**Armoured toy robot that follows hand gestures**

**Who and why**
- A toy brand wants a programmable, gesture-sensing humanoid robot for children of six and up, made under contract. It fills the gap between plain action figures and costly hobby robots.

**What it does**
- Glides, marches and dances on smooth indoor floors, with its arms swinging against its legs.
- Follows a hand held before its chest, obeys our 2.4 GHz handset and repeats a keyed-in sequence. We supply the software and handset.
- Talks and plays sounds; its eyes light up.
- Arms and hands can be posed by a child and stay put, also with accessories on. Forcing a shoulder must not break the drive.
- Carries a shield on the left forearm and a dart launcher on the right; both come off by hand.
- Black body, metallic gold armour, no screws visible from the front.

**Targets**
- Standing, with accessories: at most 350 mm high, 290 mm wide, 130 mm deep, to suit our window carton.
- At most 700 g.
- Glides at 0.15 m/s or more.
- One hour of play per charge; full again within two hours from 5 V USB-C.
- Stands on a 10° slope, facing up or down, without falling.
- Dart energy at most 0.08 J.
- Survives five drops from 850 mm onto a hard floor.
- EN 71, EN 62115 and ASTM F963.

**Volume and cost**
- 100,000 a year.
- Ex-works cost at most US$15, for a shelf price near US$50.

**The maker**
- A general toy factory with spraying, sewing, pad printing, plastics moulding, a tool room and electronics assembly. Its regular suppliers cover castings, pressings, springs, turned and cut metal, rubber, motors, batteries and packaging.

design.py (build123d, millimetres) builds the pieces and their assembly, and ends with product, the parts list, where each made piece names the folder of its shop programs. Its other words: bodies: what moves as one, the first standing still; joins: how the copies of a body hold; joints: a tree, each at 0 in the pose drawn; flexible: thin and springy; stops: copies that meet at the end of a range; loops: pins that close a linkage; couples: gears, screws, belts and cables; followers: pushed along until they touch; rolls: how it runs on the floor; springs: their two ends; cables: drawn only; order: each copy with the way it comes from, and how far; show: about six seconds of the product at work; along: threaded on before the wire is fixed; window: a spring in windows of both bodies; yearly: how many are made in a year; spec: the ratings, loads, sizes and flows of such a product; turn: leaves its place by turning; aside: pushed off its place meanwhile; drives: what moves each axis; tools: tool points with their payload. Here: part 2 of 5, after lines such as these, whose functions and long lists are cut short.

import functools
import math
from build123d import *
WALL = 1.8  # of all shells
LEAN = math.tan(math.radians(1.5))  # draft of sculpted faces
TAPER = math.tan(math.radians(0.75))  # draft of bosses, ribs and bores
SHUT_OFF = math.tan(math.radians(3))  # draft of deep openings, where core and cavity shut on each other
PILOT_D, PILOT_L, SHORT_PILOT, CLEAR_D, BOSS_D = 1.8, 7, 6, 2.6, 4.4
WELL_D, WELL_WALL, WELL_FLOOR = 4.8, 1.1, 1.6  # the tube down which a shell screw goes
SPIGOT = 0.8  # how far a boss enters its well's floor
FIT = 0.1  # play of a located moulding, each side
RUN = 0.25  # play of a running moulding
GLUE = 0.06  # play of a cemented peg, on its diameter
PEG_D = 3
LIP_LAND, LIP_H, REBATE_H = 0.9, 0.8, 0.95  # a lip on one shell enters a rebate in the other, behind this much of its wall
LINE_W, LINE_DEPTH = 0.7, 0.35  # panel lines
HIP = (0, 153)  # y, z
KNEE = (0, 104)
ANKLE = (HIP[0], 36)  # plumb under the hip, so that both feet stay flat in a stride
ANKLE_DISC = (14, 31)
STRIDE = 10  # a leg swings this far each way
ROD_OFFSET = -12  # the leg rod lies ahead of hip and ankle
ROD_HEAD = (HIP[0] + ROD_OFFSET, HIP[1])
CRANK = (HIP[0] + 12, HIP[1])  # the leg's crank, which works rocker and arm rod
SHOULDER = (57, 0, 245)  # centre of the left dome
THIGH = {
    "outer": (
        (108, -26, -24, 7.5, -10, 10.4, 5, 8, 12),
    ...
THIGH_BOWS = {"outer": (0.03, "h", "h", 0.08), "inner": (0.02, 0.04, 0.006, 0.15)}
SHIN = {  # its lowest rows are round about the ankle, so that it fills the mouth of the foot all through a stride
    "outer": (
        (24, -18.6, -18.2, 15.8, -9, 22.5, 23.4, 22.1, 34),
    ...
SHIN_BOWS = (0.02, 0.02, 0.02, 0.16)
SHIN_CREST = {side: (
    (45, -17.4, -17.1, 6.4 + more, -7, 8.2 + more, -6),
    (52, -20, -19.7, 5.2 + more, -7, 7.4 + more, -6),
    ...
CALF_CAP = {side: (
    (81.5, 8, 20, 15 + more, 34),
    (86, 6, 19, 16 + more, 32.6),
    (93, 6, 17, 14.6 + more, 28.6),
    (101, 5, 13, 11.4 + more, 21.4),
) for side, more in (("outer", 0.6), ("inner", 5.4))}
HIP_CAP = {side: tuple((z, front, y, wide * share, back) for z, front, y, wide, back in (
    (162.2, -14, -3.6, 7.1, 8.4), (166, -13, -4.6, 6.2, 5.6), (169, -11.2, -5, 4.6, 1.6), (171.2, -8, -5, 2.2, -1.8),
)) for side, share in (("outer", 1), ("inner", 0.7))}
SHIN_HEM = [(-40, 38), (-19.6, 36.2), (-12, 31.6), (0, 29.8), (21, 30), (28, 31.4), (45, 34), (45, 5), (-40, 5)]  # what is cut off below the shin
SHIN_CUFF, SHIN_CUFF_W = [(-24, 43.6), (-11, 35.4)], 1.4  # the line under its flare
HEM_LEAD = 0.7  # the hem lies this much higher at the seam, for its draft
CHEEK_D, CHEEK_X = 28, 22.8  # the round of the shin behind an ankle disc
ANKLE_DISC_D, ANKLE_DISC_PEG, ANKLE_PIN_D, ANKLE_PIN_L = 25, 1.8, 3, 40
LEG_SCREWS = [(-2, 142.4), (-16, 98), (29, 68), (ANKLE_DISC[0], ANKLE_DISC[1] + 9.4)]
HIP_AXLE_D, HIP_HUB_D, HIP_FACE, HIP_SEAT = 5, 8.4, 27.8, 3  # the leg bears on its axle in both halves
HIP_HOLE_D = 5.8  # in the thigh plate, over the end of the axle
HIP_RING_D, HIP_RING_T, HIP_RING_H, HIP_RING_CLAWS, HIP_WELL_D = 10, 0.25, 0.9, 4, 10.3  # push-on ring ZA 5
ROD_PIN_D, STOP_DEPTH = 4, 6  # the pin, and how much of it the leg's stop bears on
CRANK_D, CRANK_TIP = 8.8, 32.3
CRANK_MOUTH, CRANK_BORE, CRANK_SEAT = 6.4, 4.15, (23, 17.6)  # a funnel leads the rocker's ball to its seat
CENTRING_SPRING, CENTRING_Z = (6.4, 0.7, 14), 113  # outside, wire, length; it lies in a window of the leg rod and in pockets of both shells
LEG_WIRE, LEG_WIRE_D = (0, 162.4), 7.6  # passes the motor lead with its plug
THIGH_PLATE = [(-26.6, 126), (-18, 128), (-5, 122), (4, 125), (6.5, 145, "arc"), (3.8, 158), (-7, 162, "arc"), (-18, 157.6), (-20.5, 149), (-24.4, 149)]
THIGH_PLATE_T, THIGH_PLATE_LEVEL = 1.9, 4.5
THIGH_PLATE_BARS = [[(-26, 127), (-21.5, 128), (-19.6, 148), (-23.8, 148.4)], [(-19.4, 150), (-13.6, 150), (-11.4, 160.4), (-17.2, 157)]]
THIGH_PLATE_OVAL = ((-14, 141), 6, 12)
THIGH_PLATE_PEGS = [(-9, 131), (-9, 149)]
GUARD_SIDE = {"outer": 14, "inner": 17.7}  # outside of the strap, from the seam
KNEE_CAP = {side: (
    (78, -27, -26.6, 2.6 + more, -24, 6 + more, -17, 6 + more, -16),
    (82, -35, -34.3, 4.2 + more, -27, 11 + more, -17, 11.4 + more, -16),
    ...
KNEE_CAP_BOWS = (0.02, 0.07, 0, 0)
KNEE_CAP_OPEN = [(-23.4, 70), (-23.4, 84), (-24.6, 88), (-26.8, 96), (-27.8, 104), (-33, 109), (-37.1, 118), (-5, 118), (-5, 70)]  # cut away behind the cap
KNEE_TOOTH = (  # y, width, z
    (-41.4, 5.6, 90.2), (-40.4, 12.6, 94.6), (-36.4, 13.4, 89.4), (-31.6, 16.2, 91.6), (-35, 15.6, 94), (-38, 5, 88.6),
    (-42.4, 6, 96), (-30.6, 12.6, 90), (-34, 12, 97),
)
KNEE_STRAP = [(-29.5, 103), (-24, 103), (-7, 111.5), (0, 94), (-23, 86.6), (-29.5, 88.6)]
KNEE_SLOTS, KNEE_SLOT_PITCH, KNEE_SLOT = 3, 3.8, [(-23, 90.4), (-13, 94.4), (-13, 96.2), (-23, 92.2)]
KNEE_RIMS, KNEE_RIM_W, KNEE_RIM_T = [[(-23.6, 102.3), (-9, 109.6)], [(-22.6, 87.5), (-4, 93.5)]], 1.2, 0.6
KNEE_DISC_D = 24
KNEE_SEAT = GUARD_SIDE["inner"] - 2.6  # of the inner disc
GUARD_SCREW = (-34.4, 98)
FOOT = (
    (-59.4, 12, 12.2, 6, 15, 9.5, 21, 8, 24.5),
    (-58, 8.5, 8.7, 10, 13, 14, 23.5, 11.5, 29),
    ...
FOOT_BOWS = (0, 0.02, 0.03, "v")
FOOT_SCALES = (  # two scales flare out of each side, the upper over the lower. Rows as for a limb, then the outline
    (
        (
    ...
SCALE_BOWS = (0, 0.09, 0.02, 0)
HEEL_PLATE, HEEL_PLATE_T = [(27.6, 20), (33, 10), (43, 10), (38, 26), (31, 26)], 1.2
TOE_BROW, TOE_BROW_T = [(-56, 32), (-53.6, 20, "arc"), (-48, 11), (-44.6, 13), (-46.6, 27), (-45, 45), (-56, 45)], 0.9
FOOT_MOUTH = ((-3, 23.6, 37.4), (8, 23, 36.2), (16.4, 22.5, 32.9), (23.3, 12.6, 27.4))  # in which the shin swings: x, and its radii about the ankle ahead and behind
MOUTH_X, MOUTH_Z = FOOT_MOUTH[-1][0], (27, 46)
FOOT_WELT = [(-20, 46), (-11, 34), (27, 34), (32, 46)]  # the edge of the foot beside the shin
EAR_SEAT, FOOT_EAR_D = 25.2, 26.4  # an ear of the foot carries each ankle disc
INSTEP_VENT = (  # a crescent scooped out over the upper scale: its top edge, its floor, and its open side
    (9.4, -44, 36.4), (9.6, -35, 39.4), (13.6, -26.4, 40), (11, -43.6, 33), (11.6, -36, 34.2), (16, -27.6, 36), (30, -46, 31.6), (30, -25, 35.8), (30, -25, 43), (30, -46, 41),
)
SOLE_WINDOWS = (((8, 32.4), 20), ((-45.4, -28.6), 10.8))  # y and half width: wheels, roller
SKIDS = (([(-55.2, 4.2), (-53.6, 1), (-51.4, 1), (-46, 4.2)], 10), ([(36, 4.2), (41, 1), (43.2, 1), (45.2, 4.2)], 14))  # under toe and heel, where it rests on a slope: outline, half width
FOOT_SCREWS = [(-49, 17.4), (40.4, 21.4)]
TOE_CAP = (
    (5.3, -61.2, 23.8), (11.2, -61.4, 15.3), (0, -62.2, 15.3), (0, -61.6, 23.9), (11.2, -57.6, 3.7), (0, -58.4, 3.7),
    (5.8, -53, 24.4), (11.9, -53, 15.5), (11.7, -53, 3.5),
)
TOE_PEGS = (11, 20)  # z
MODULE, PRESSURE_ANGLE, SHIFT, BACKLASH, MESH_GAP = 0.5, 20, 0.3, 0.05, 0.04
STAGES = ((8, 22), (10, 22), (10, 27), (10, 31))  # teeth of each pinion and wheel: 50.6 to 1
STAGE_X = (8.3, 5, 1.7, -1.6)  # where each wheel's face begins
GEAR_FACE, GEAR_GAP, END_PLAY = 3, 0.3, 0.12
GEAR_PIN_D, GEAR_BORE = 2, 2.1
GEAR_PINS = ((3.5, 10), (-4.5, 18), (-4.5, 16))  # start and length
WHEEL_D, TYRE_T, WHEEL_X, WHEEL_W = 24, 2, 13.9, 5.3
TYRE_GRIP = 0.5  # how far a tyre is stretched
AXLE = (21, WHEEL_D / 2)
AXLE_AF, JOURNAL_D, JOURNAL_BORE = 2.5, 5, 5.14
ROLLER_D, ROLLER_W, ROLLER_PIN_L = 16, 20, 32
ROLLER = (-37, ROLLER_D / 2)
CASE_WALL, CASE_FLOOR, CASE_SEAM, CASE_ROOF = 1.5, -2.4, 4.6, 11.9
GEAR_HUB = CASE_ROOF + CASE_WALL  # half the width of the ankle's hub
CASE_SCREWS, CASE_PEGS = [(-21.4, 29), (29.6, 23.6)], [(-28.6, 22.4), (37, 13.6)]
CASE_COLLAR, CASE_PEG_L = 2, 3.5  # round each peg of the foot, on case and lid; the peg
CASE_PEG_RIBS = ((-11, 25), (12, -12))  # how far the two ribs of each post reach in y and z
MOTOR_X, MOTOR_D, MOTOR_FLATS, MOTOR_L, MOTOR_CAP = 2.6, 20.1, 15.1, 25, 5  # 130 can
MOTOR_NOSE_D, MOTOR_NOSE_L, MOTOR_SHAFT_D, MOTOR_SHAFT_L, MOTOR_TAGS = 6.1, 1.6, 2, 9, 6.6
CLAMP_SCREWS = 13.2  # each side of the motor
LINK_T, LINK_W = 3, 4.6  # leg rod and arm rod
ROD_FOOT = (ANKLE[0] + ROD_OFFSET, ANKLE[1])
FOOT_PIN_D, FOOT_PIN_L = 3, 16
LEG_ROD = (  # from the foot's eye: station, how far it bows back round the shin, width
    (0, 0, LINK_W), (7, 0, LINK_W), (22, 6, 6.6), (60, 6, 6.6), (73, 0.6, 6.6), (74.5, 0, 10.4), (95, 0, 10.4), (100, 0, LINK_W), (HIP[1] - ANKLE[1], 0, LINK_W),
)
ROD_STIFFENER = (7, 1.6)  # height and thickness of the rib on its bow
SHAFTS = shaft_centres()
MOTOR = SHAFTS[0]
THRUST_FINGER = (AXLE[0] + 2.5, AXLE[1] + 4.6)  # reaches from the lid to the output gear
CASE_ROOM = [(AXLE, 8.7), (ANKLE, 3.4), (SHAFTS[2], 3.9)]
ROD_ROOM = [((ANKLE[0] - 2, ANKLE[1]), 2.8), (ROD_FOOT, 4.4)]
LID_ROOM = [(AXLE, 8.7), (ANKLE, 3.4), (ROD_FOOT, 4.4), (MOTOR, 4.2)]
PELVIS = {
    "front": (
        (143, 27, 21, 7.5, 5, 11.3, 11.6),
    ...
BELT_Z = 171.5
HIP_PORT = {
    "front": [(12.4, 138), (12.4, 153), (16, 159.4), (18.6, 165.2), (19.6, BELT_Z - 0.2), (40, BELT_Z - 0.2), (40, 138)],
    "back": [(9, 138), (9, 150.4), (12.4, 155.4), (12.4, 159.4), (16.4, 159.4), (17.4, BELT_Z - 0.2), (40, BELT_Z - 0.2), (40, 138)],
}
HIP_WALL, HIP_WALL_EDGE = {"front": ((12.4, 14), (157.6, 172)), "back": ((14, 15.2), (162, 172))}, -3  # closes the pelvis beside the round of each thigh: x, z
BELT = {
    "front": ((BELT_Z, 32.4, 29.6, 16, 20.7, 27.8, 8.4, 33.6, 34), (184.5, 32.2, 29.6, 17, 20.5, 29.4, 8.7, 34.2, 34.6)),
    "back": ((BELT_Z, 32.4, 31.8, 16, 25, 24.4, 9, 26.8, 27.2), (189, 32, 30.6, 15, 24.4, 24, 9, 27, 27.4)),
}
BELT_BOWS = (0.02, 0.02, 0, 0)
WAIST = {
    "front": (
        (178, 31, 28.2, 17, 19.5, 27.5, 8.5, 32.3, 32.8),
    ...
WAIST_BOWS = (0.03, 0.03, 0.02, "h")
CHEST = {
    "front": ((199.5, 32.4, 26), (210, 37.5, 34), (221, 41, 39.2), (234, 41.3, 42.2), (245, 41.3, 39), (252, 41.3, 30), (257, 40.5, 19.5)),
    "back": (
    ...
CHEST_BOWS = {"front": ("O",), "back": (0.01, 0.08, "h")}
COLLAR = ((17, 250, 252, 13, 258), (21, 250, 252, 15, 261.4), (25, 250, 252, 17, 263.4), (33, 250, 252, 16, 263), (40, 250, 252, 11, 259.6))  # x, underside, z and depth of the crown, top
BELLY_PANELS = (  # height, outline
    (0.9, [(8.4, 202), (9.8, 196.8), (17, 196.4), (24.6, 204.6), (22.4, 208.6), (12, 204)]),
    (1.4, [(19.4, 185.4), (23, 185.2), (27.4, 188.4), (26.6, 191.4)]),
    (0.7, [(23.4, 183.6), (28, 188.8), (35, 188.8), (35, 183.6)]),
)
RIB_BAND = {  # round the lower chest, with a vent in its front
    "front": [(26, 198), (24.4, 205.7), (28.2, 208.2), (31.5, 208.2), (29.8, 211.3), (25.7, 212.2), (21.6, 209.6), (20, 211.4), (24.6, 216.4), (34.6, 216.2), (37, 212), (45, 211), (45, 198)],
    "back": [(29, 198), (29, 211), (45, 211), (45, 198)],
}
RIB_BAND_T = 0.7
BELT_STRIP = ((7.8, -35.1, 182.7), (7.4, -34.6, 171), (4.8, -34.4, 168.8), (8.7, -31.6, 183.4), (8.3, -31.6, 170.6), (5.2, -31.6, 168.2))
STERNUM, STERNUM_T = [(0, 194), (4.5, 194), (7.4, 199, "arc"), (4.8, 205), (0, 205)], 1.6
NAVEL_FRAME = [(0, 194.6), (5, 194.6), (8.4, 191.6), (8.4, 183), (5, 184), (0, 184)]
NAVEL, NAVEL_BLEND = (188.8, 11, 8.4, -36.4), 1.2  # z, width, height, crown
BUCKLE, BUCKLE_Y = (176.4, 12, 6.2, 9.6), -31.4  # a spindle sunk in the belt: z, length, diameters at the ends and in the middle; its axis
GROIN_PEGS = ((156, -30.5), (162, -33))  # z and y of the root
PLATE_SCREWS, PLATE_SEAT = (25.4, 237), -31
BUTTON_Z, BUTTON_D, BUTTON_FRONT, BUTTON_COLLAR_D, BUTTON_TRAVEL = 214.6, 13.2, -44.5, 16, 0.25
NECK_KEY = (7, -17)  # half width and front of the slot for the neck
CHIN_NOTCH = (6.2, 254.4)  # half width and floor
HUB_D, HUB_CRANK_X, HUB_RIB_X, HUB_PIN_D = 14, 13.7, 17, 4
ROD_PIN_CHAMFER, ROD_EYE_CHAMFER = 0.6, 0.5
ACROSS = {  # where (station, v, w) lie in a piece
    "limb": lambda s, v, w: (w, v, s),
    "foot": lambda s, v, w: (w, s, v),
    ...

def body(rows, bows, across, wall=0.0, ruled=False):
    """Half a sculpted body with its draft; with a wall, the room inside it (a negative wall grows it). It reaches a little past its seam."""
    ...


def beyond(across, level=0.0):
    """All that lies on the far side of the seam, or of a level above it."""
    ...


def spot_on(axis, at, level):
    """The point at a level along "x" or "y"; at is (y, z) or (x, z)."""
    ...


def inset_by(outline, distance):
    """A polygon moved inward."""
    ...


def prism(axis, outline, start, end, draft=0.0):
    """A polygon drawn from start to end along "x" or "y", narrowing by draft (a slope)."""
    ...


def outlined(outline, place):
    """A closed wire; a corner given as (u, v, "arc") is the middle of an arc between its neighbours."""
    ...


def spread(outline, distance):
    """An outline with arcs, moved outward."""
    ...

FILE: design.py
def rounded(axis, outline, start, end, draft=0.0):
    """An outline with arcs, drawn from start to end, straight or narrowing by its draft."""
    near = outlined(outline, lambda *p: spot_on(axis, p, start))
    if draft:
        return Solid.make_loft([near, outlined(spread(outline, -draft * abs(end - start)), lambda *p: spot_on(axis, p, end))], ruled=True)
    return Solid.extrude(Face(near), spot_on(axis, (0, 0), end - start))


def girth(circles, grow=0.0):
    """The outline round circles (centre, radius), given anticlockwise."""
    leave = [math.degrees(math.atan2(q[1] - p[1], q[0] - p[0]) - math.acos((r - s) / math.dist(p, q))) for (p, r), (q, s) in zip(circles, [*circles[1:], circles[0]])]
    outline = []
    for (centre, r), a, b in zip(circles, [leave[-1], *leave], leave):
        outline += [polar(centre, r + grow, a), (*polar(centre, r + grow, a + (b - a) % 360 / 2), "arc"), polar(centre, r + grow, b)]
    return outline


def tub(axis, circles, start, end, grow=0.0, draft=LEAN):
    """The outline round circles, drawn from start to end and narrowing by its draft."""
    ends = (start, grow), (end, grow - draft * abs(end - start))
    return Solid.make_loft([outlined(girth(circles, more), lambda *p: spot_on(axis, p, level)) for level, more in ends], ruled=True)


def both(outline):
    """An outline and its mirror image about u = 0, as one."""
    return [*outline, *((-p[0], *p[1:]) for p in outline[::-1] if p[0])]


def flipped(outline):
    return [(-p[0], *p[1:]) for p in outline]


def turned(axis, at, profile):
    """A round solid about "x", "y" or "z" through at; the profile is (diameter, level), and (diameter, level, "arc") is the middle of an arc."""
    place = (lambda d, level: Vector(*polar(at, d / 2, 135), level)) if axis == "z" else (lambda d, level: spot_on(axis, (at[0] + d / 2, at[1]), level))
    outline = [*([(0, profile[0][1])] if profile[0][0] else []), *profile, *([(0, profile[-1][1])] if profile[-1][0] else [])]
    return Solid.revolve(Face(outlined(outline, place)), 360, Axis(place(0, 0), place(0, 1) - place(0, 0)))


def rod(axis, at, start, end, d):
    return turned(axis, at, [(d, start), (d, end)])


def post(axis, at, tip, root, d):
    """A drafted post, or the pin that cores a hole: d at its tip, wider toward its root."""
    return turned(axis, at, [(d, tip), (d + 2 * TAPER * abs(root - tip), root)])


def box(u, v):
    """The outline of a rectangle, from (low, high) pairs."""
    return [(u[0], v[0]), (u[1], v[0]), (u[1], v[1]), (u[0], v[1])]


def rib(axis, u, v, tip, root):
    """A drafted rib or pocket, whose size is given at its tip."""
    return prism(axis, box(sorted(u), sorted(v)), tip, root, -TAPER)


def ball(centre, radius):
    return Solid.make_sphere(radius, Plane(centre, (0, 1, 0), (0, 0, 1)))


def gem(*points):
    """The faceted solid round some points."""
    with BuildPart() as cut_stone:
        ConvexPolyhedron(points)
    return cut_stone.part.solid()


def paired(*points):
    """Points with their mirror images about x = 0."""
    return [*points, *((-x, y, z) for x, y, z in points if x)]


def less(shape, *tools):
    for tool in tools:
        shape = shape.cut(tool)
    return shape


def common(shape, tool):
    return Compound(shape.intersect(tool).solids())


def panel(grown, axis, *outlines):
    """Raised armour: what of a grown body lies within outlines, seen along the mould's pull."""
    start, end = (-3, 60) if axis == "x" else (3, -60)
    return common(grown, Compound([rounded(axis, outline, start, end) for outline in outlines]))


def recess(shrunk, axis, *outlines):
    """Panel lines and vents: what lies within outlines, seen along the mould's pull, down to a shrunk body."""
    start, end = (-0.2, 60) if axis == "x" else (0.2, -60)
    return [rounded(axis, outline, start, end).cut(shrunk) for outline in outlines]


def stroke(points, wide=LINE_W):
    """The outline of a narrow line, straight through two points or an arc through three."""
    side = Vector(points[0][1] - points[-1][1], points[-1][0] - points[0][0]).normalized() * (wide / 2)
    return [(p[0] + side.X * way, p[1] + side.Y * way, *p[2:]) for way in (1, -1) for p in points[::way]]


def oval(at, wide, high):
    """An outline with round ends."""
    (u, v), r, s = at, min(wide, high) / 2, abs(wide - high) / 2
    if wide > high:
        return [(u - s, v - r), (u + s, v - r), (u + s + r, v, "arc"), (u + s, v + r), (u - s, v + r), (u - s - r, v, "arc")]
    return [(u + r, v - s), (u + r, v + s), (u, v + s + r, "arc"), (u - r, v + s), (u - r, v - s), (u, v - s - r, "arc")]


def hollow(rooms, keep=(), lipped=None):
    """Cores the shell that is being built: takes out its rooms, but leaves the bosses, tubes and ribs in them standing. Inside a lip they end at the seam."""
    if lipped:
        keep = [part.cut(beyond(lipped)) for part in keep]
    room = rooms[0].fuse(*rooms[1:]) if rooms[1:] else rooms[0]
    add(room.cut(*keep) if keep else room, mode=Mode.SUBTRACT)


def seam_face(bodies, across):
    """What bodies cover of their seam."""
    seam = Face.make_rect(800, 800, Plane((0, 0, 0), z_dir=ACROSS[across](0, 0, 1)))
    first, *others = (face for part in bodies for face in (seam.intersect(part) or Compound()).faces())
    return first.fuse(*others) if others else first


def seam_slab(faces, across, start, end):
    """Faces of a seam, drawn from one height above it to another."""
    up = Vector(ACROSS[across](0, 0, 1))
    return Compound([Solid.extrude(face.translate(up * start), up * (end - start)) for face in faces.faces()])


def rebate(bodies, across, gaps=()):
    """The step in a shell's rim that takes its mate's lip."""
    return seam_slab(less(seam_face(bodies(LIP_LAND), across), seam_face(bodies(WALL + 0.4), across), *gaps), across, -1, REBATE_H)


def hollow_with_lip(bodies, across, rebated, keep, rooms=(), gaps=()):
    """Cores one shell of a pair and gives it a lip, or the rebate that takes its mate's lip. bodies gives its bodies inside a wall;
    rooms are further hollows, clear of the rim; gaps are outlines within which the rim stays plain."""
    gaps = [prism("y" if across == "front" else "x", inset_by(gap, RUN * rebated), -3, 3) for gap in gaps]
    if not rebated:
        add(seam_slab(less(seam_face(bodies(LIP_LAND + FIT), across), *gaps), across, -LIP_H, 0))
    hollow([*bodies(WALL), *rooms], keep, None if rebated else across)
    if rebated:
        add(rebate(bodies, across, gaps), mode=Mode.SUBTRACT)


def pilot(axis, at, face, way, deep=PILOT_L):
    """The pilot hole of a tapping screw, with its lead-in, from a face into a boss that lies that way."""
    return turned(axis, at, [(PILOT_D + 0.6, face - way), (PILOT_D + 0.6, face), (PILOT_D, face + 0.4 * way), (PILOT_D - 2 * TAPER * deep, face + deep * way)])


def boss(axis, at, way, seam=0.0):
    """A shell screw's boss: it stands on the wall that lies that way, and its end enters the other half's well."""
    return post(axis, at, seam - SPIGOT * way, seam + 45 * way, BOSS_D)


def well_tube(axis, at, way, seam=0.0):
    return post(axis, at, seam, seam + 45 * way, WELL_D + 2 * WELL_WALL)


def well(axis, at, way, seam=0.0, grow=0.0):
    """What is hollow in a well: the seat for the boss, the screw's hole and the way in for its head."""
    floor = seam + (SPIGOT + WELL_FLOOR) * way
    head = [(WELL_D + grow, floor - grow * way), (WELL_D + grow + 2 * TAPER * 45, floor + 45 * way)]
    seat = [
        (BOSS_D + 2 * FIT + 0.3, seam - way),
        (BOSS_D + 2 * FIT + 0.3, seam),
        (BOSS_D + 2 * FIT, seam + 0.3 * way),
        (BOSS_D + 2 * FIT, seam + SPIGOT * way),
        (CLEAR_D, seam + SPIGOT * way),
        (CLEAR_D, floor),
    ]
    return turned(axis, at, head if grow else seat + head)


def shell_screws(axis, spots, way, wells, seam=0.0):
    """For one half of a screwed pair: what stands in its room, what stands out past its seam, and the holes."""
    if wells:
        return [well_tube(axis, at, way, seam - 2 * way) for at in spots], [], [well(axis, at, way, seam) for at in spots]
    tips = [post(axis, at, seam - SPIGOT * way, seam + way, BOSS_D) for at in spots]
    return [boss(axis, at, way, seam - 2 * way) for at in spots], tips, [pilot(axis, at, seam - SPIGOT * way, way) for at in spots]


def polar(centre, radius, degrees):
    return centre[0] + radius * math.cos(math.radians(degrees)), centre[1] + radius * math.sin(math.radians(degrees))


def mirrored(part, about=Plane.YZ):
    with BuildPart() as other:
        add(mirror(part, about, mode=Mode.PRIVATE))
    return other.part


def leg_bodies(side, wall=0.0):
    return [
        body(THIGH[side], THIGH_BOWS[side], "limb", wall),
        body(SHIN[side], SHIN_BOWS, "limb", wall),
        body(SHIN_CREST[side], (0, 0, 0), "limb", wall),
        body(CALF_CAP[side], ("o", "o"), "limb", wall),
    ]


def knee_bodies(side, wall):
    """What of the leg lies under the knee guard."""
    return [part for k, part in enumerate(leg_bodies(side, wall)) if k != 2]


def cheek(wall=0.0):
    """The round of the shin behind an ankle disc."""
    return turned("x", ANKLE_DISC, [(CHEEK_D + 1 - 2 * wall, -2), (CHEEK_D - 2 * wall, CHEEK_X - 2.4 - wall / 2), (ANKLE_DISC_D - 2 * wall, CHEEK_X - wall)])


def hem(grow=0.0):
    """What is cut off below the shin."""
    return prism("x", inset_by(SHIN_HEM, -HEM_LEAD - grow), -3, 30, 2 * LEAN)


def stride_slot():
    """The curved slot in which the rod pin runs; its ends stop the leg's swing."""
    r, wall = -ROD_OFFSET, HIP_FACE - 0.8

    def section(x):
        half = ROD_PIN_D / 2 + 0.15 + TAPER * (wall - x)
        end, tip = STRIDE - math.degrees(0.12 / r), STRIDE + math.degrees((half - 0.12) / r)
        outline = [
            polar(HIP, r + half, 180 - end),
            (*polar(HIP, r + half, 180), "arc"),
            polar(HIP, r + half, 180 + end),
            (*polar(HIP, r, 180 + tip), "arc"),
            polar(HIP, r - half, 180 + end),
            (*polar(HIP, r - half, 180), "arc"),
            polar(HIP, r - half, 180 - end),
            (*polar(HIP, r, 180 - tip), "arc"),
        ]
        return outlined(outline, lambda *p: spot_on("x", p, x))

    return Solid.make_loft([section(wall - STOP_DEPTH - 1), section(wall + 1)], ruled=True)


def spring_pocket(guides):
    """The ribs that seat the centring spring, and the two prongs that hold the leg rod in line for its pin."""
    (d, _, long), y, face = CENTRING_SPRING, ROD_HEAD[0], LINK_T / 2 + RUN
    top, edge = CENTRING_Z + long, max(wide for _, _, wide in LEG_ROD) / 2 + 0.3
    reach = edge + 2.6 if guides else d / 2 + 0.4
    ribs = [
        rib("x", (y - d / 2 - 0.4, y + d / 2 + 0.4), (CENTRING_Z - 1.2, CENTRING_Z), face, 30),
        rib("x", (y - reach, y + reach), (top, top + 1.7), face, 30),
        rib("x", (y - 0.6, y + 0.6), (CENTRING_Z - 0.6, top + 0.6), d / 2 + 0.15, 30),
    ]
    section = ((face + 1, edge), (face + 1, edge + 2.4), (-1, edge + 0.05), (-2, edge + 0.9), (-2, edge + 2.3))
    return ribs, [gem(*((x, y + v * way, z) for x, v in section for z in (top + 0.1, top + 1.6))) for way in (1, -1) if guides]


@functools.cache
def leg_half(side):
    """One shell of a leg, lying toward +x."""
    inner = side == "inner"
    keep, tips, holes = shell_screws("x", LEG_SCREWS, 1, inner)
    keep += [post("x", ANKLE, GEAR_HUB + RUN, 30, ANKLE_PIN_D + 3.4), post("x", KNEE, 6.6 if inner else 5.4, 30, BOSS_D + 1)]
    pocket, prongs = spring_pocket(inner)
    keep, tips = keep + pocket, tips + prongs
    with BuildPart() as shell:
        for part in leg_bodies(side):
            add(part)
        add(cheek())
        add(body(HIP_CAP[side], ("o", "o"), "limb"))
        add(recess(body(SHIN[side], SHIN_BOWS, "limb", LINE_DEPTH), "x", stroke(SHIN_CUFF, SHIN_CUFF_W)), mode=Mode.SUBTRACT)
        if inner:
            add(post("x", HIP, HIP_FACE, 25, HIP_HUB_D + 2))  # thrust face toward the hip frame
            add(turned("x", CRANK, [(CRANK_D + 1.7, 18), (CRANK_D + 1.4, HIP_FACE + 0.4), (CRANK_D, HIP_FACE + 0.4), (CRANK_D - 0.1, CRANK_TIP - 0.3), (CRANK_D - 0.6, CRANK_TIP)]))
            add(post("x", KNEE, KNEE_SEAT, 12, BOSS_D + 2))  # seat of the knee disc
            deep = HIP_FACE - 0.8 - STOP_DEPTH
            keep += [
                post("x", HIP, deep + 0.5, 30, HIP_HUB_D),
                post("x", CRANK, CRANK_SEAT[1] - 1.3, 30, CRANK_BORE + 3),
                tub("x", [(polar(HIP, -ROD_OFFSET, 180 + STRIDE * way), ROD_PIN_D / 2 + 1.7) for way in (1, -1)], deep, 30, draft=-TAPER),
            ]
            keep += [  # back the crank
                rib("x", (ROD_HEAD[0], CRANK[0] + 12), (HIP[1] - 0.65, HIP[1] + 0.65), deep + 1, 30),
                rib("x", (CRANK[0] - 0.65, CRANK[0] + 0.65), (HIP[1] - 14, HIP[1] + 9), deep + 1.4, 30),
            ]
        else:
            keep.append(rib("x", (ANKLE_DISC[0] - 0.6, ANKLE_DISC[0] + 0.6), (LEG_SCREWS[-1][1], ANKLE_DISC[1] + CHEEK_D / 2 + 3), 12, 30))  # ties the lowest boss to the cheek
            keep += [post("x", HIP, -2, 30, HIP_WELL_D + 2.4), post("x", ROD_HEAD, LINK_T + RUN, 30, ROD_PIN_D + 0.8)]  # the second faces the rod pin's end
        add(beyond("limb"), mode=Mode.SUBTRACT)
        hollow_with_lip(functools.partial(leg_bodies, side), "limb", inner, keep, [cheek(WALL)])
        add(hem(), mode=Mode.SUBTRACT)
        if tips:
            add(tips)
        holes.append(turned("x", ANKLE, [
            (ANKLE_PIN_D + 0.7, GEAR_HUB - 1),
            (ANKLE_PIN_D + 0.7, GEAR_HUB + RUN),
            (ANKLE_PIN_D + 0.16, GEAR_HUB + RUN + 0.4),
            (ANKLE_PIN_D + 0.04, ANKLE_PIN_L / 2 + 0.3),
        ]))
        if inner:
            holes += [
                turned("x", HIP, [(HIP_AXLE_D + 0.3, 20), (HIP_AXLE_D + 0.15, HIP_FACE - 0.4), (HIP_AXLE_D + 0.9, HIP_FACE), (HIP_AXLE_D + 0.9, 29)]),
                turned("x", CRANK, [(CRANK_BORE - 0.05, CRANK_SEAT[1]), (CRANK_BORE + 0.05, CRANK_SEAT[0]), (CRANK_MOUTH, CRANK_TIP), (CRANK_MOUTH, CRANK_TIP + 1)]),
                stride_slot(),
                rod("x", LEG_WIRE, 12, 30, LEG_WIRE_D),
                pilot("x", KNEE, KNEE_SEAT, -1),
            ]
        else:
            holes += [
                turned("x", HIP, [
                    (HIP_AXLE_D + 0.8, -1),
                    (HIP_AXLE_D + 0.8, 0),
                    (HIP_AXLE_D + 0.2, 0.4),
                    (HIP_AXLE_D + 0.2, HIP_SEAT),
                    (HIP_WELL_D, HIP_SEAT),
                    (HIP_WELL_D + 0.2, 12),
                ]),
                post("x", KNEE, 7, 30, PEG_D + 2 * FIT),
                *(rod("x", at, 6, 30, PEG_D + GLUE) for at in THIGH_PLATE_PEGS),
            ]
        add(holes, mode=Mode.SUBTRACT)
    return shell.part


def make_left_leg_outer():
    return leg_half("outer")


def make_left_leg_inner():
    return mirrored(leg_half("inner"))


def make_right_leg_outer():
    return mirrored(leg_half("outer"))


def make_right_leg_inner():
    return leg_half("inner")


def thigh(wall):
    return body(THIGH["outer"], THIGH_BOWS["outer"], "limb", wall)


@functools.cache
def make_left_thigh_plate():
    with BuildPart() as plate:
        add(panel(thigh(-THIGH_PLATE_T), "x", THIGH_PLATE))
        add(panel(thigh(-THIGH_PLATE_T - 1), "x", *THIGH_PLATE_BARS, oval(*THIGH_PLATE_OVAL)))
        add(thigh(-0.15), mode=Mode.SUBTRACT)
        add(beyond("limb", THIGH_PLATE_LEVEL), mode=Mode.SUBTRACT)
        add([common(rod("x", at, 7.4, 20, PEG_D), thigh(-1)) for at in THIGH_PLATE_PEGS])
        add(rod("x", HIP, 3, 30, HIP_HOLE_D), mode=Mode.SUBTRACT)
    return plate.part


def make_right_thigh_plate():
    return mirrored(make_left_thigh_plate())


def knee_disc(side, wall=0.0):
    x, d = GUARD_SIDE[side], KNEE_DISC_D
    if wall:
        return turned("x", KNEE, [
            (d + 1 - 2 * wall, -2),
            (d - 2 * wall, x + 1.6 - wall / 2),
            (d - 3 - 1.2 * wall, x + 4.4 - wall),
            (d - 8 + wall, x + 4.4 - wall),
            (d - 11 + wall, x + 2 - wall),
        ])
    return turned("x", KNEE, [
        (d + 0.6, x - 2.4), (d, x + 1.8), (d - 3.6, x + 4.4), (d - 7.6, x + 4.4), (d - 11, x + 2), (d - 13, x + 2),
        (6, x + 3.5, "arc"), (0.8, x + 4),
    ])


@functools.cache
def guard_half(side):
    """Half a knee guard, lying toward +x: cap, slotted strap and disc."""
    inner, x, more = side == "inner", GUARD_SIDE[side], GUARD_SIDE[side] - GUARD_SIDE["outer"]
    keep, tips, holes = shell_screws("x", [GUARD_SCREW], 1, inner)
    with BuildPart() as guard:
        add(body(KNEE_CAP[side], KNEE_CAP_BOWS, "limb"))
        add(gem(*((w + more, y, z) for y, w, z in KNEE_TOOTH)))
        add(beyond("limb"), mode=Mode.SUBTRACT)
        hollow([body(KNEE_CAP[side], KNEE_CAP_BOWS, "limb", WALL)], keep)
        add(prism("x", KNEE_CAP_OPEN, -1, 25, SHUT_OFF), mode=Mode.SUBTRACT)
        add(prism("x", KNEE_STRAP, x - 2.2, x))
        add([prism("x", stroke(rim, KNEE_RIM_W), x - 0.1, x + KNEE_RIM_T, 0.2) for rim in KNEE_RIMS])
        add(knee_disc(side))
        for under in (knee_disc(side, WALL), *knee_bodies(side, -0.2)):
            add(under, mode=Mode.SUBTRACT)
        add([prism("x", [(y, z + k * KNEE_SLOT_PITCH) for y, z in KNEE_SLOT], x + 1, x - 0.9) for k in range(KNEE_SLOTS)], mode=Mode.SUBTRACT)
        if inner:
            add(post("x", KNEE, KNEE_SEAT, x + 1, WELL_D + 2 * WELL_WALL))
            holes.append(turned("x", KNEE, [(CLEAR_D, 0), (CLEAR_D, KNEE_SEAT + WELL_FLOOR), (WELL_D, KNEE_SEAT + WELL_FLOOR), (WELL_D + 0.2, x + 5)]))
        else:
            add([*tips, turned("x", KNEE, [(PEG_D - 0.6, 7.3), (PEG_D, 7.6), (PEG_D, x + 1)])])
        add(holes, mode=Mode.SUBTRACT)
    return guard.part


def make_left_guard_outer():
    return guard_half("outer")


def make_left_guard_inner():
    return mirrored(guard_half("inner"))


def make_right_guard_outer():
    return mirrored(guard_half("outer"))


def make_right_guard_inner():
    return guard_half("inner")


@functools.cache
def make_ankle_disc():
    d = ANKLE_DISC_D
    with BuildPart() as disc:
        add(turned("x", (0, 0), [(d, 0), (d - 0.2, 0.8), (d - 7, 3.8), (d - 9.6, 3.8), (d - 11, 2.8), (d - 12.6, 2.8), (6.6, 3.9, "arc"), (0.8, 4.3)]))
        add(turned("x", (0, 0), [(d - 4, -1), (d - 4.4, 0.2), (d - 8, 1.4)]), mode=Mode.SUBTRACT)
        add(turned("x", (0, 0), [(PEG_D - 0.6, -ANKLE_DISC_PEG), (PEG_D, 0.3 - ANKLE_DISC_PEG), (PEG_D + 2 * TAPER * (ANKLE_DISC_PEG + 1.6), 1.9)]))
    return disc.part


def foot(wall=0.0):
    return body(FOOT, FOOT_BOWS, "foot", wall)


@functools.cache
def foot_scales(wall=0.0):
    return [common(body(rows, SCALE_BOWS, "limb", wall), prism("x", inset_by(outline, wall - 1.4), 6, 36, 2 * LEAN)) for rows, outline in FOOT_SCALES]


def foot_ports(grow=0.0):
    """The mouth for the shin, and the windows in the sole."""
    def section(x, ahead, behind):
        low, high = (z - ANKLE[1] + way * (grow + SHUT_OFF * (MOUTH_X - x)) for z, way in zip(MOUTH_Z, (-1, 1)))
        outline = []
        for r, way, ends in ((ahead + grow, -1, (high, low)), (behind + grow, 1, (low, high))):
            start, end = ((ANKLE[0] + way * math.sqrt(r * r - z * z), ANKLE[1] + z) for z in ends)
            outline += [start, (ANKLE[0] + way * r, ANKLE[1], "arc"), end]
        return outlined(outline, lambda *p: spot_on("x", p, x + grow))

    windows = [prism("x", inset_by(box(y, (0, 7.2)), -grow), -3, half + grow, SHUT_OFF) for y, half in SOLE_WINDOWS]
    return [Solid.make_loft([section(*row) for row in FOOT_MOUTH], ruled=True), *windows]


def disc_pocket(wall=0.0):
    """The dish in the foot's side in which an ankle disc lies; with a wall, the ear and the dish's back."""
    if wall:
        return turned("x", ANKLE_DISC, [(FOOT_EAR_D + 2.6, MOUTH_X + 0.1), (FOOT_EAR_D + 16, MOUTH_X + 11)])
    return turned("x", ANKLE_DISC, [(ANKLE_DISC_D + 0.8, EAR_SEAT), (ANKLE_DISC_D + 12.8, EAR_SEAT + 10)])


def instep_vent(wall=0.0):
    """The scoop in the instep; with a wall, its back."""
    return gem(*((x - 0.6 * wall, y, z - 0.8 * wall) for x, y, z in INSTEP_VENT))


def toe_peg_holes(grow=0.0):
    return [rod("y", (0, z), -65, -54, PEG_D + GLUE + 2 * grow) for z in TOE_PEGS]


@functools.cache
def foot_blank():
    """The outside that all four shells of the feet share."""
    with BuildPart() as blank:
        for part in (foot(), *foot_scales()):
            add(part)
        for high, outline in ((HEEL_PLATE_T, HEEL_PLATE), (TOE_BROW_T, TOE_BROW)):
            add(panel(foot(-high), "x", outline))
        add([prism("x", outline, -0.2, half, LEAN) for outline, half in SKIDS])
        add(beyond("foot"), mode=Mode.SUBTRACT)
    return blank.part


def case_posts(way):
    """The two ribbed posts by which a foot's shell holds the gear case, and their pegs. way: the side of the case that they meet."""
    lug = (CASE_SEAM + WELL_FLOOR if way > 0 else -MOTOR_X) + CASE_COLLAR + FIT  # the face of the gear case's lugs
    posts = [post("x", at, lug, 33, BOSS_D - 0.4) for at in CASE_PEGS]
    for (y, z), (along, up) in zip(CASE_PEGS, CASE_PEG_RIBS):  # tie each post to the shell
        posts += [rib("x", (y, y + along), (z - 0.5, z + 0.5), max(lug, 0) + 0.6, 33), rib("x", (y - 0.5, y + 0.5), (z, z + up), max(lug, 0) + 0.3, 33)]
    return posts, [turned("x", at, [
        (PEG_D - 0.7, lug - CASE_PEG_L),
        (PEG_D - 0.1, lug - CASE_PEG_L + 0.3),
        (PEG_D, lug),
        (BOSS_D - 0.44, lug),
        (BOSS_D - 0.44 + 2 * TAPER * 4, lug + 4),
    ]) for at in CASE_PEGS]


@functools.cache
def foot_shell(wells):
    """One shell of a foot, lying toward +x, with the short posts that meet the gear case's lid."""
    keep, tips, holes = shell_screws("x", FOOT_SCREWS, 1, wells)
    posts, pegs = case_posts(1)
    keep, tips = keep + posts, tips + pegs
    keep.append(post("x", AXLE, WHEEL_X + WHEEL_W + 1.2, 33, 3))  # keeps axle and wheels from walking off
    keep.append(tub("x", [(ROLLER, BOSS_D / 2), ((ROLLER[0], 4), 1.2)], ROLLER_W / 2 + RUN, 33, draft=-TAPER))
    keep += [disc_pocket(WALL), instep_vent(WALL)]
    with BuildPart() as shell:
        add(foot_blank())
        toe_gap = box((-65, -54), (TOE_PEGS[0] - PEG_D, TOE_PEGS[1] + PEG_D))
        hollow_with_lip(lambda wall: [foot(wall)], "foot", wells, keep, foot_scales(WALL), [toe_gap])
        add([*foot_ports(), instep_vent()], mode=Mode.SUBTRACT)
        add(prism("x", FOOT_WELT, MOUTH_X - 1, 34, -SHUT_OFF), mode=Mode.SUBTRACT)
        add([turned("x", ANKLE_DISC, [(FOOT_EAR_D + 0.2, MOUTH_X), (FOOT_EAR_D, EAR_SEAT)]), *tips])
        add(disc_pocket(), mode=Mode.SUBTRACT)
        holes.append(post("x", ANKLE_DISC, MOUTH_X - 1, EAR_SEAT + 1, PEG_D + GLUE))
        holes.append(post("x", ROLLER, ROLLER_PIN_L / 2 + 0.3, ROLLER_W / 2 - 1, GEAR_PIN_D + 0.04))
        add([*holes, *toe_peg_holes()], mode=Mode.SUBTRACT)
    return shell.part


@functools.cache
def long_posts():
    """The posts that meet the gear case on its motor's side. They end in the middle of the foot's wall."""
    posts, pegs = case_posts(-1)
    with BuildPart() as pair:
        add(posts)
        add([beyond("foot"), instep_vent(WALL / 2)], mode=Mode.SUBTRACT)
        add(foot(LIP_LAND).fuse(*foot_scales(LIP_LAND)), mode=Mode.INTERSECT)
        add(pegs)
    return pair.part


def foot_half(way, wells):
    """way: the side of the gear case that it meets."""
    if way > 0:
        return foot_shell(wells)
    with BuildPart() as shell:
        add(foot_shell(wells))
        add(long_posts().cut(rebate(lambda wall: [foot(wall)], "foot")) if wells else long_posts())
    return shell.part


def make_left_foot_outer():
    return foot_half(1, False)


def make_left_foot_inner():
    return mirrored(foot_half(-1, True))


def make_right_foot_outer():
    return mirrored(foot_half(-1, False))


def make_right_foot_inner():
    return foot_half(1, True)


def toe(wall):
    """Both halves of the foot as one solid."""
    half = foot(wall).cut(beyond("foot"))
    return half.fuse(half.mirror(Plane.YZ))


@functools.cache
def make_toe_cap():
    with BuildPart() as cap:
        add(gem(*paired(*TOE_CAP)))
        add(toe(-0.15), mode=Mode.SUBTRACT)
        add(prism("y", box((-8.4, 8.4), (10.7, 15)), -57.5, FOOT[0][0] - 0.2, 0.6), mode=Mode.SUBTRACT)  # room for the cement
        for z, y in zip(TOE_PEGS, (-59.9, -60.4)):
            add(turned("y", (0, z), [(PEG_D, y), (PEG_D, y + 3.4), (PEG_D - 0.6, y + 3.7)]))
    return cap.part


def teeth(count, shift):
    """The face of an involute spur gear, with a tooth on +x."""
    pitch, pressure = MODULE * count / 2, math.radians(PRESSURE_ANGLE)
    base, root, tip = pitch * math.cos(pressure), pitch + MODULE * (shift - 1.25), pitch + MODULE * (shift + 1)
    thick = MODULE * (math.pi / 2 + 2 * shift * math.tan(pressure)) - BACKLASH

    def half(r):
        rolled = math.acos(min(base / r, 1))
        return math.degrees(thick / 2 / pitch + math.tan(pressure) - pressure - math.tan(rolled) + rolled)

    low, outline = max(base, root), []
    for k in range(count):
        flanks = [[polar((0, 0), r, 360 * k / count + way * half(r)) for r in (root, low, (low + tip) / 2, tip)] for way in (-1, 1)]
        rising, falling = ([*[foot_of] * (low > root), start, (*middle, "arc"), end] for foot_of, start, middle, end in flanks)
        outline += rising + falling[::-1]
    return Face(outlined(outline, Vector))


@functools.cache
def make_pinion():
    with BuildPart() as pinion:
        extrude(teeth(STAGES[0][0], SHIFT), GEAR_FACE + GEAR_GAP, dir=(0, 0, 1))
        add(rod("z", (0, 0), -1, 5, MOTOR_SHAFT_D - 0.05), mode=Mode.SUBTRACT)
    return pinion.part


@functools.cache
def compound_gear(stage):
    """The wheel of one stage, from z = 0 up, over the pinion of the next."""
    with BuildPart() as gear:
        extrude(teeth(STAGES[stage][1], -SHIFT), GEAR_FACE, dir=(0, 0, 1))
        extrude(teeth(STAGES[stage + 1][0], SHIFT), GEAR_FACE + GEAR_GAP, dir=(0, 0, -1))
        add(turned("z", (0, 0), [(GEAR_BORE, -5), (GEAR_BORE, GEAR_FACE - 0.3), (GEAR_BORE + 0.6, GEAR_FACE), (GEAR_BORE + 0.6, 5)]), mode=Mode.SUBTRACT)
    return gear.part


def make_first_gear():
    return compound_gear(0)


def make_second_gear():
    return compound_gear(1)


def make_third_gear():
    return compound_gear(2)


def hexagon(across_flats, start, end):
    with BuildPart() as bar:
        with BuildSketch(Plane.XY.offset(start)):
            RegularPolygon(across_flats / 2, 6, major_radius=False)
        extrude(amount=end - start)
    return bar.part


@functools.cache
def make_output_gear():
    near, far = CASE_FLOOR - STAGE_X[3], CASE_ROOF - STAGE_X[3]  # the case's two walls
    corners_d = AXLE_AF / math.cos(math.radians(30)) + 0.1
    with BuildPart() as gear:
        extrude(teeth(STAGES[3][1], -SHIFT), GEAR_FACE, dir=(0, 0, 1))
        add(turned("z", (0, 0), [
            (JOURNAL_D, near - CASE_WALL),
            (JOURNAL_D, near + END_PLAY),
            (JOURNAL_D + 1.4, near + END_PLAY),
            (JOURNAL_D + 1.4, GEAR_FACE),
            (JOURNAL_D + 0.2, GEAR_FACE),
            (JOURNAL_D - 0.04, far + CASE_WALL),
        ]))
        add(hexagon(AXLE_AF - 0.04, -5, 5), mode=Mode.SUBTRACT)
        add([post("z", (0, 0), GEAR_FACE, far + 3, corners_d), post("z", (0, 0), 0, -5, corners_d)], mode=Mode.SUBTRACT)
    return gear.part


def make_axle():
    return hexagon(AXLE_AF, -WHEEL_X - WHEEL_W, WHEEL_X + WHEEL_W)

@functools.cache
def make_wheel():
    rim = WHEEL_D - 2 * TYRE_T
    with BuildPart() as wheel:
        add(turned("z", (0, 0), [(rim + 2, 0), (rim + 2, 0.9), (rim + 0.08, 0.9), (rim, WHEEL_W - 0.3), (rim - 0.6, WHEEL_W)]))
        add(turned("z", (0, 0), [(rim - 3.2, 1.6), (rim - 3, WHEEL_W + 1)]).cut(post("z", (0, 0), WHEEL_W + 2, 0, 6)), mode=Mode.SUBTRACT)
        add(hexagon(AXLE_AF - 0.04, -1, WHEEL_W + 1), mode=Mode.SUBTRACT)
        add(turned("z", (0, 0), [(AXLE_AF + 1.2, -0.1), (AXLE_AF - 0.1, 0.6)]), mode=Mode.SUBTRACT)
    return wheel.part


def make_tyre():
    bore = WHEEL_D - 2 * TYRE_T - TYRE_GRIP
    with BuildPart() as tyre:
        add(turned("z", (0, 0), [(WHEEL_D - 0.8, 0.9), (WHEEL_D, 1.4), (WHEEL_D, WHEEL_W - 0.5), (WHEEL_D - 0.8, WHEEL_W)]))
        add(turned("z", (0, 0), [(bore, 0), (bore - 0.1, WHEEL_W + 0.1)]), mode=Mode.SUBTRACT)
    return tyre.part


@functools.cache
def make_roller():
    half = ROLLER_W / 2
    with BuildPart() as roller:
        add(turned("z", (0, 0), [(ROLLER_D - 0.3, -half), (ROLLER_D, 0), (ROLLER_D - 0.3, half)]))
        for way in (-1, 1):
            add(
                turned("z", (0, 0), [(ROLLER_D - 3.4, 0.9 * way), (ROLLER_D - 3.1, (half + 1) * way)]).cut(post("z", (0, 0), (half + 2) * way, 0, 4.8)),
                mode=Mode.SUBTRACT,
            )
        add(turned("z", (0, 0), [(GEAR_BORE + 0.24, -half - 1), (GEAR_BORE, 0), (GEAR_BORE + 0.24, half + 1)]), mode=Mode.SUBTRACT)
    return roller.part


def can(grow):
    """The outline of the motor's can, about its axis."""
    r, flat = MOTOR_D / 2 + grow, MOTOR_FLATS / 2 + grow
    side = math.sqrt(r * r - flat * flat)
    return [(side, -flat), (r, 0, "arc"), (side, flat), (-side, flat), (-r, 0, "arc"), (-side, -flat)]


def cup(grow, start, end, draft):
    ends = (start, grow), (end, grow + draft * abs(end - start))
    return Solid.make_loft([outlined(can(more), lambda y, z: Vector(level, MOTOR[0] + y, MOTOR[1] + z)) for level, more in ends], ruled=True)


def case_lugs(start, end):
    """The flanges that case and lid share: two ears for their screws and two for the foot's pegs."""
    roots = (MOTOR, 5), (AXLE, 6), (MOTOR, 6), (AXLE, 6.6)
    return [rounded("x", girth([(at, 3.4), root]), start, end) for at, root in zip(CASE_SCREWS + CASE_PEGS, roots)]


def rod_slot(grow=0.0):
    """Where the leg rod leaves the gear case."""
    y, z = ROD_FOOT
    return prism("x", inset_by([(y - 3.9, z), (y + 3.9, z), (y + 6.1, z + 9), (y - 5.1, z + 9)], -grow), CASE_SEAM + 1, -LINK_T / 2 - RUN - grow, SHUT_OFF)


@functools.cache
def make_gear_case():
    outside = CASE_FLOOR - CASE_WALL
    clamp = [(MOTOR[0] + way * CLAMP_SCREWS, MOTOR[1]) for way in (-1, 1)]
    with BuildPart() as case:
        for room in (CASE_ROOM, ROD_ROOM):
            add(tub("x", room, CASE_SEAM, outside, CASE_WALL))
        for flange in (rounded("x", girth(LID_ROOM, CASE_WALL + 0.2), MOTOR_X, CASE_SEAM), *case_lugs(MOTOR_X, CASE_SEAM)):
            add(flange)
        add(cup(CASE_WALL, CASE_SEAM, -12, -TAPER))
        add([post("x", at, MOTOR_X - MOTOR_L, CASE_SEAM, BOSS_D - 0.2) for at in clamp])
        add([post("x", at, CASE_SEAM - PILOT_L - 1.2, MOTOR_X + 1, BOSS_D) for at in CASE_SCREWS])
        add([post("x", at, MOTOR_X - CASE_COLLAR, MOTOR_X + 1, PEG_D + 2.8) for at in CASE_PEGS])
        add([post("x", at, -5.9, CASE_FLOOR - 1, BOSS_D) for at in SHAFTS[2:4]])
        add([post("x", ANKLE, -GEAR_HUB, CASE_FLOOR - 1, ANKLE_PIN_D + 3), post("x", ROD_FOOT, -5.9, CASE_FLOOR - 1, FOOT_PIN_D + 2.6)])
        keep = [
            post("x", SHAFTS[2], STAGE_X[2] - END_PLAY, CASE_FLOOR - 1, 3.8),
            post("x", ROD_FOOT, -LINK_T / 2 - RUN, CASE_FLOOR - 1, FOOT_PIN_D + 2.6),
            post("x", SHAFTS[3], STAGE_X[3] - END_PLAY, CASE_FLOOR - 1, 3.8),
        ]
        hollow([tub("x", room, CASE_SEAM + 0.1, CASE_FLOOR) for room in (CASE_ROOM, ROD_ROOM)], keep)
        add(post("x", SHAFTS[1], STAGE_X[1] - END_PLAY, CASE_SEAM - 0.5, 4))
        add([cup(FIT, MOTOR_X, -30, TAPER), rod_slot()], mode=Mode.SUBTRACT)
        holes = [rod("x", MOTOR, 0, 6, MOTOR_NOSE_D + 0.1), rod("x", AXLE, -6, 0, JOURNAL_BORE), rod("x", SHAFTS[1], MOTOR_X - 0.1, 6, GEAR_PIN_D + 0.04)]
        holes += [post("x", at, -4.7, 3, GEAR_PIN_D + 0.02) for at in SHAFTS[2:4]]
        holes += [post("x", ANKLE, -GEAR_HUB - 1, 0, ANKLE_PIN_D + 0.12), post("x", ROD_FOOT, -4.7, 0, FOOT_PIN_D + 0.04)]
        holes += [pilot("x", at, MOTOR_X - MOTOR_L, 1) for at in clamp] + [pilot("x", at, CASE_SEAM, -1) for at in CASE_SCREWS]
        add([*holes, *(post("x", at, CASE_SEAM + 1, 0, PEG_D + FIT) for at in CASE_PEGS)], mode=Mode.SUBTRACT)
    return case.part


@functools.cache
def make_gear_lid():
    with BuildPart() as lid:
        add(tub("x", LID_ROOM, CASE_SEAM, GEAR_HUB, CASE_WALL))
        for flange in case_lugs(CASE_SEAM, CASE_SEAM + WELL_FLOOR):
            add(flange)
        add([post("x", at, CASE_SEAM + WELL_FLOOR + CASE_COLLAR, CASE_SEAM + 1, PEG_D + 2.8) for at in CASE_PEGS])
        add([post("x", at, GEAR_HUB + 1.5, CASE_ROOF + 1, BOSS_D) for at in SHAFTS[1:3]])
        keep = [post("x", at, x + GEAR_FACE + END_PLAY, GEAR_HUB, 4) for at, x in zip(SHAFTS[1:4], STAGE_X)] + [post("x", ROD_FOOT, 4, GEAR_HUB, FOOT_PIN_D + 2.6)]
        hollow([tub("x", LID_ROOM, CASE_SEAM - 0.1, CASE_ROOF)], keep)
        add([post("x", ROD_FOOT, LINK_T / 2 + RUN, CASE_SEAM + 1, FOOT_PIN_D + 2.5), post("x", THRUST_FINGER, STAGE_X[3] + GEAR_FACE + END_PLAY, CASE_ROOF + 0.5, 2.4)])
        holes = [rod("x", AXLE, 10, 15, JOURNAL_BORE), rod("x", ANKLE, 10, 15, ANKLE_PIN_D + 0.12), post("x", ROD_FOOT, 11.7, 0, FOOT_PIN_D + 0.04)]
        holes += [post("x", at, start + long + 0.2, 4, GEAR_PIN_D + 0.02) for at, (start, long) in zip(SHAFTS[1:4], GEAR_PINS)]
        add([*holes, *(rod("x", at, 4, 7, CLEAR_D) for at in CASE_SCREWS), *(post("x", at, CASE_SEAM - 1, 9, PEG_D + FIT) for at in CASE_PEGS)], mode=Mode.SUBTRACT)
    return lid.part


def make_motor_clamp():
    with BuildPart() as clamp:
        with BuildSketch():
            SlotCenterToCenter(2 * CLAMP_SCREWS, 6)
            SlotOverall(MOTOR_D - 0.5, 11)
            Circle(MOTOR_NOSE_D / 2 + FIT, mode=Mode.SUBTRACT)
            with GridLocations(2 * MOTOR_TAGS, 1, 2, 1):
                Circle(1.8, mode=Mode.SUBTRACT)
            with GridLocations(2 * CLAMP_SCREWS, 1, 2, 1):
                Circle(CLEAR_D / 2, mode=Mode.SUBTRACT)
        extrude(amount=-WELL_FLOOR)
    return clamp.part


@functools.cache
def make_motor():
    with BuildPart() as motor:
        extrude(Face(outlined(can(0), Vector)), MOTOR_L - MOTOR_CAP, dir=(0, 0, -1))
        fillet(motor.faces().sort_by(Axis.Z)[-1].edges(), 0.9)
        extrude(Face(outlined(can(-0.5), Vector)), MOTOR_L, dir=(0, 0, -1))
        add(rod("z", (0, 0), -MOTOR_L - 1.5, MOTOR_NOSE_L, MOTOR_NOSE_D))
        add(rod("z", (0, 0), -2.6, 3, MOTOR_SHAFT_D + 0.04), mode=Mode.SUBTRACT)
        with Locations((-MOTOR_TAGS, 0, -MOTOR_L - 1.5), (MOTOR_TAGS, 0, -MOTOR_L - 1.5)):
            Box(0.4, 2, 3)  # solder tags
    return motor.part


def make_motor_shaft():
    return steel_pin(MOTOR_SHAFT_D, MOTOR_SHAFT_L + 2.5, -2.5)


def link(long, near_d, far_d):
    """A flat rod along +x, with an eye at each end."""
    with BuildPart() as rod_part:
        with BuildSketch():
            with Locations((long / 2, 0)):
                Rectangle(long, LINK_W)
            for x, d in ((0, near_d), (long, far_d)):
                with Locations((x, 0)):
                    Circle(d / 2 + 1.7)
                    Circle(d / 2, mode=Mode.SUBTRACT)
        extrude(amount=LINK_T / 2, both=True)
    return rod_part.part


@functools.cache
def make_leg_rod():
    long, (high, thick), (d, _, window) = LEG_ROD[-1][0], ROD_STIFFENER, CENTRING_SPRING
    (start, bow, _), (end, _, _) = LEG_ROD[2:4]
    edges = [[(u, wide / 2 * way - back) for u, back, wide in LEG_ROD] for way in (-1, 1)]
    crest = [(start, LINK_T / 2), (start + 6, high / 2), (end - 6, high / 2), (end, LINK_T / 2)]
    eye = ROD_PIN_D + 0.2
    with BuildPart() as leg_rod:
        with BuildSketch():
            Polygon(*edges[0], *edges[1][::-1], align=None)
            for u, bore in ((0, FOOT_PIN_D + 0.2), (long, eye)):
                with Locations((u, 0)):
                    Circle(bore / 2 + 1.7)
                    Circle(bore / 2, mode=Mode.SUBTRACT)
            with Locations((CENTRING_Z + window / 2 - ANKLE[1], 0)):
                Rectangle(window, d + 0.5, mode=Mode.SUBTRACT)
        extrude(amount=LINK_T / 2, both=True)
        add(prism("y", [*((u, -v) for u, v in crest), *crest[::-1]], -bow - thick / 2, thick / 2 - bow))
        chamfer([edge for edge in leg_rod.edges().filter_by(GeomType.CIRCLE) if abs(edge.radius - eye / 2) < 0.01], ROD_EYE_CHAMFER)
    return leg_rod.part


def steel_pin(d, long, start=0.0):
    """A parallel pin with its chamfers."""
    with BuildPart() as pin:
        with Locations((0, 0, start)):
            Cylinder(d / 2, long, align=(Align.CENTER, Align.CENTER, Align.MIN))
        chamfer(pin.edges().filter_by(GeomType.CIRCLE), d / 10)
    return pin.part


def chest(half="front", wall=0.0):
    return body(CHEST[half], CHEST_BOWS[half], "front", wall)


def waist(half, wall=0.0):
    return body(WAIST[half], WAIST_BOWS, "front", wall)


def pelvis(half, wall=0.0):
    return body(PELVIS[half], (0.02, 0.02, "h"), "front", wall)


def torso_bodies(half, wall=0.0):
    collar = body(COLLAR, ("o", "o"), "ridge", wall)
    return [pelvis(half, wall), body(BELT[half], BELT_BOWS, "front", wall, True), waist(half, wall), chest(half, wall), collar, collar.mirror(Plane.YZ)]


def torso_ports(half, grow=0.0):
    """The openings for thighs, shoulder hubs and neck."""
    hips = [prism("y", inset_by(outline, -grow), 3, -36, SHUT_OFF) for outline in (HIP_PORT[half], flipped(HIP_PORT[half]))]
    hubs = [turned("x", (0, SHOULDER[2]), [(HUB_D + 0.8 + 2 * grow, (HUB_RIB_X - 1) * way), (HUB_D + 0.3 + 2 * grow, 43 * way)]) for way in (1, -1)]
    neck = prism("y", box((-NECK_KEY[0] - 0.5 - grow, NECK_KEY[0] + 0.5 + grow), (252.2, 259.8)), 3, NECK_KEY[1] - grow, SHUT_OFF)
    return hips + hubs + [neck] * (half == "front")


def pairs(at):
    return [at, (-at[0], at[1])]


def torso_shell(half, keep):
    """What both halves share, lying toward -y: the skin, the bearing ribs of the shoulders and the openings."""
    ribs = [rib("y", (HUB_RIB_X * way, (HUB_RIB_X + 1.2) * way), (241.6 if half == "front" else 249, 262), 2, -45) for way in (1, -1)]
    cradles = [rib("y", (HUB_RIB_X * way, (HUB_RIB_X + 1.2) * way), (235.4, 262), 2, -45) for way in (1, -1)]
    cradles += [rib("y", ((HUB_RIB_X + 0.6) * way, 45 * way), (235.2, 236.4), 1, -45) for way in (1, -1)]  # tie them to the side walls, against a pull on the arm
    across, high = HIP_WALL[half]
    keep = [*keep, *(ribs if half == "front" else cradles), *(rib("y", [x * way for x in across], high, HIP_WALL_EDGE, -40) for way in (1, -1))]
    gaps = [box((-45, 45), (SHOULDER[2] - HUB_D / 2 - 1, SHOULDER[2] + HUB_D / 2 + 1)), box((-45, 45), (140, BELT_Z + 3)), box((-45, 45), (198.6, 204))]
    with BuildPart() as shell:
        for part in torso_bodies(half):
            add(part)
        add(panel(chest(half, -RIB_BAND_T), "y", RIB_BAND[half], flipped(RIB_BAND[half])))
        if half == "front":
            for high, outline in BELLY_PANELS:
                add(panel(waist(half, -high), "y", outline, flipped(outline)))
            add(panel(waist(half, -STERNUM_T), "y", both(STERNUM)))
            add(panel(waist(half, -1.1), "y", both(NAVEL_FRAME)))
            z, wide, high, crown = NAVEL
            navel = tub("y", [(((wide - high) / 2 * way, z), high / 2) for way in (1, -1)], -33, crown, draft=0.15)
            add(navel.fillet(NAVEL_BLEND, navel.faces().sort_by(Axis.Y)[0].edges()))
            add(gem(*paired(*BELT_STRIP)))
            z, long, ends, middle = BUCKLE
            add(turned("x", (BUCKLE_Y, z), [(ends, -long / 2), (middle, 0, "arc"), (ends, long / 2)]))
            add(post("y", (0, BUTTON_Z), -40.4, -31, BUTTON_COLLAR_D))
        add(beyond("front"), mode=Mode.SUBTRACT)
        hollow_with_lip(functools.partial(torso_bodies, half), "front", half == "back", keep, gaps=gaps)
        add(torso_ports(half), mode=Mode.SUBTRACT)
    return shell.part


def plate_well(at, grow=0.0):
    """The cup in the torso's front that takes a boss of the chest plate."""
    return post("y", at, PLATE_SEAT + grow, -46, BOSS_D + 2 * FIT + 2 * grow)


def groin_peg_holes(grow=0.0):
    return [rod("y", (0, z), -38, y + 3.6 + grow, PEG_D + GLUE + 2 * grow) for z, y in GROIN_PEGS]


def chin_notch(grow=0.0):
    half, floor = CHIN_NOTCH
    return rib("y", (-half - grow, half + grow), (floor - grow, 262), NECK_KEY[1] + 1, -40)
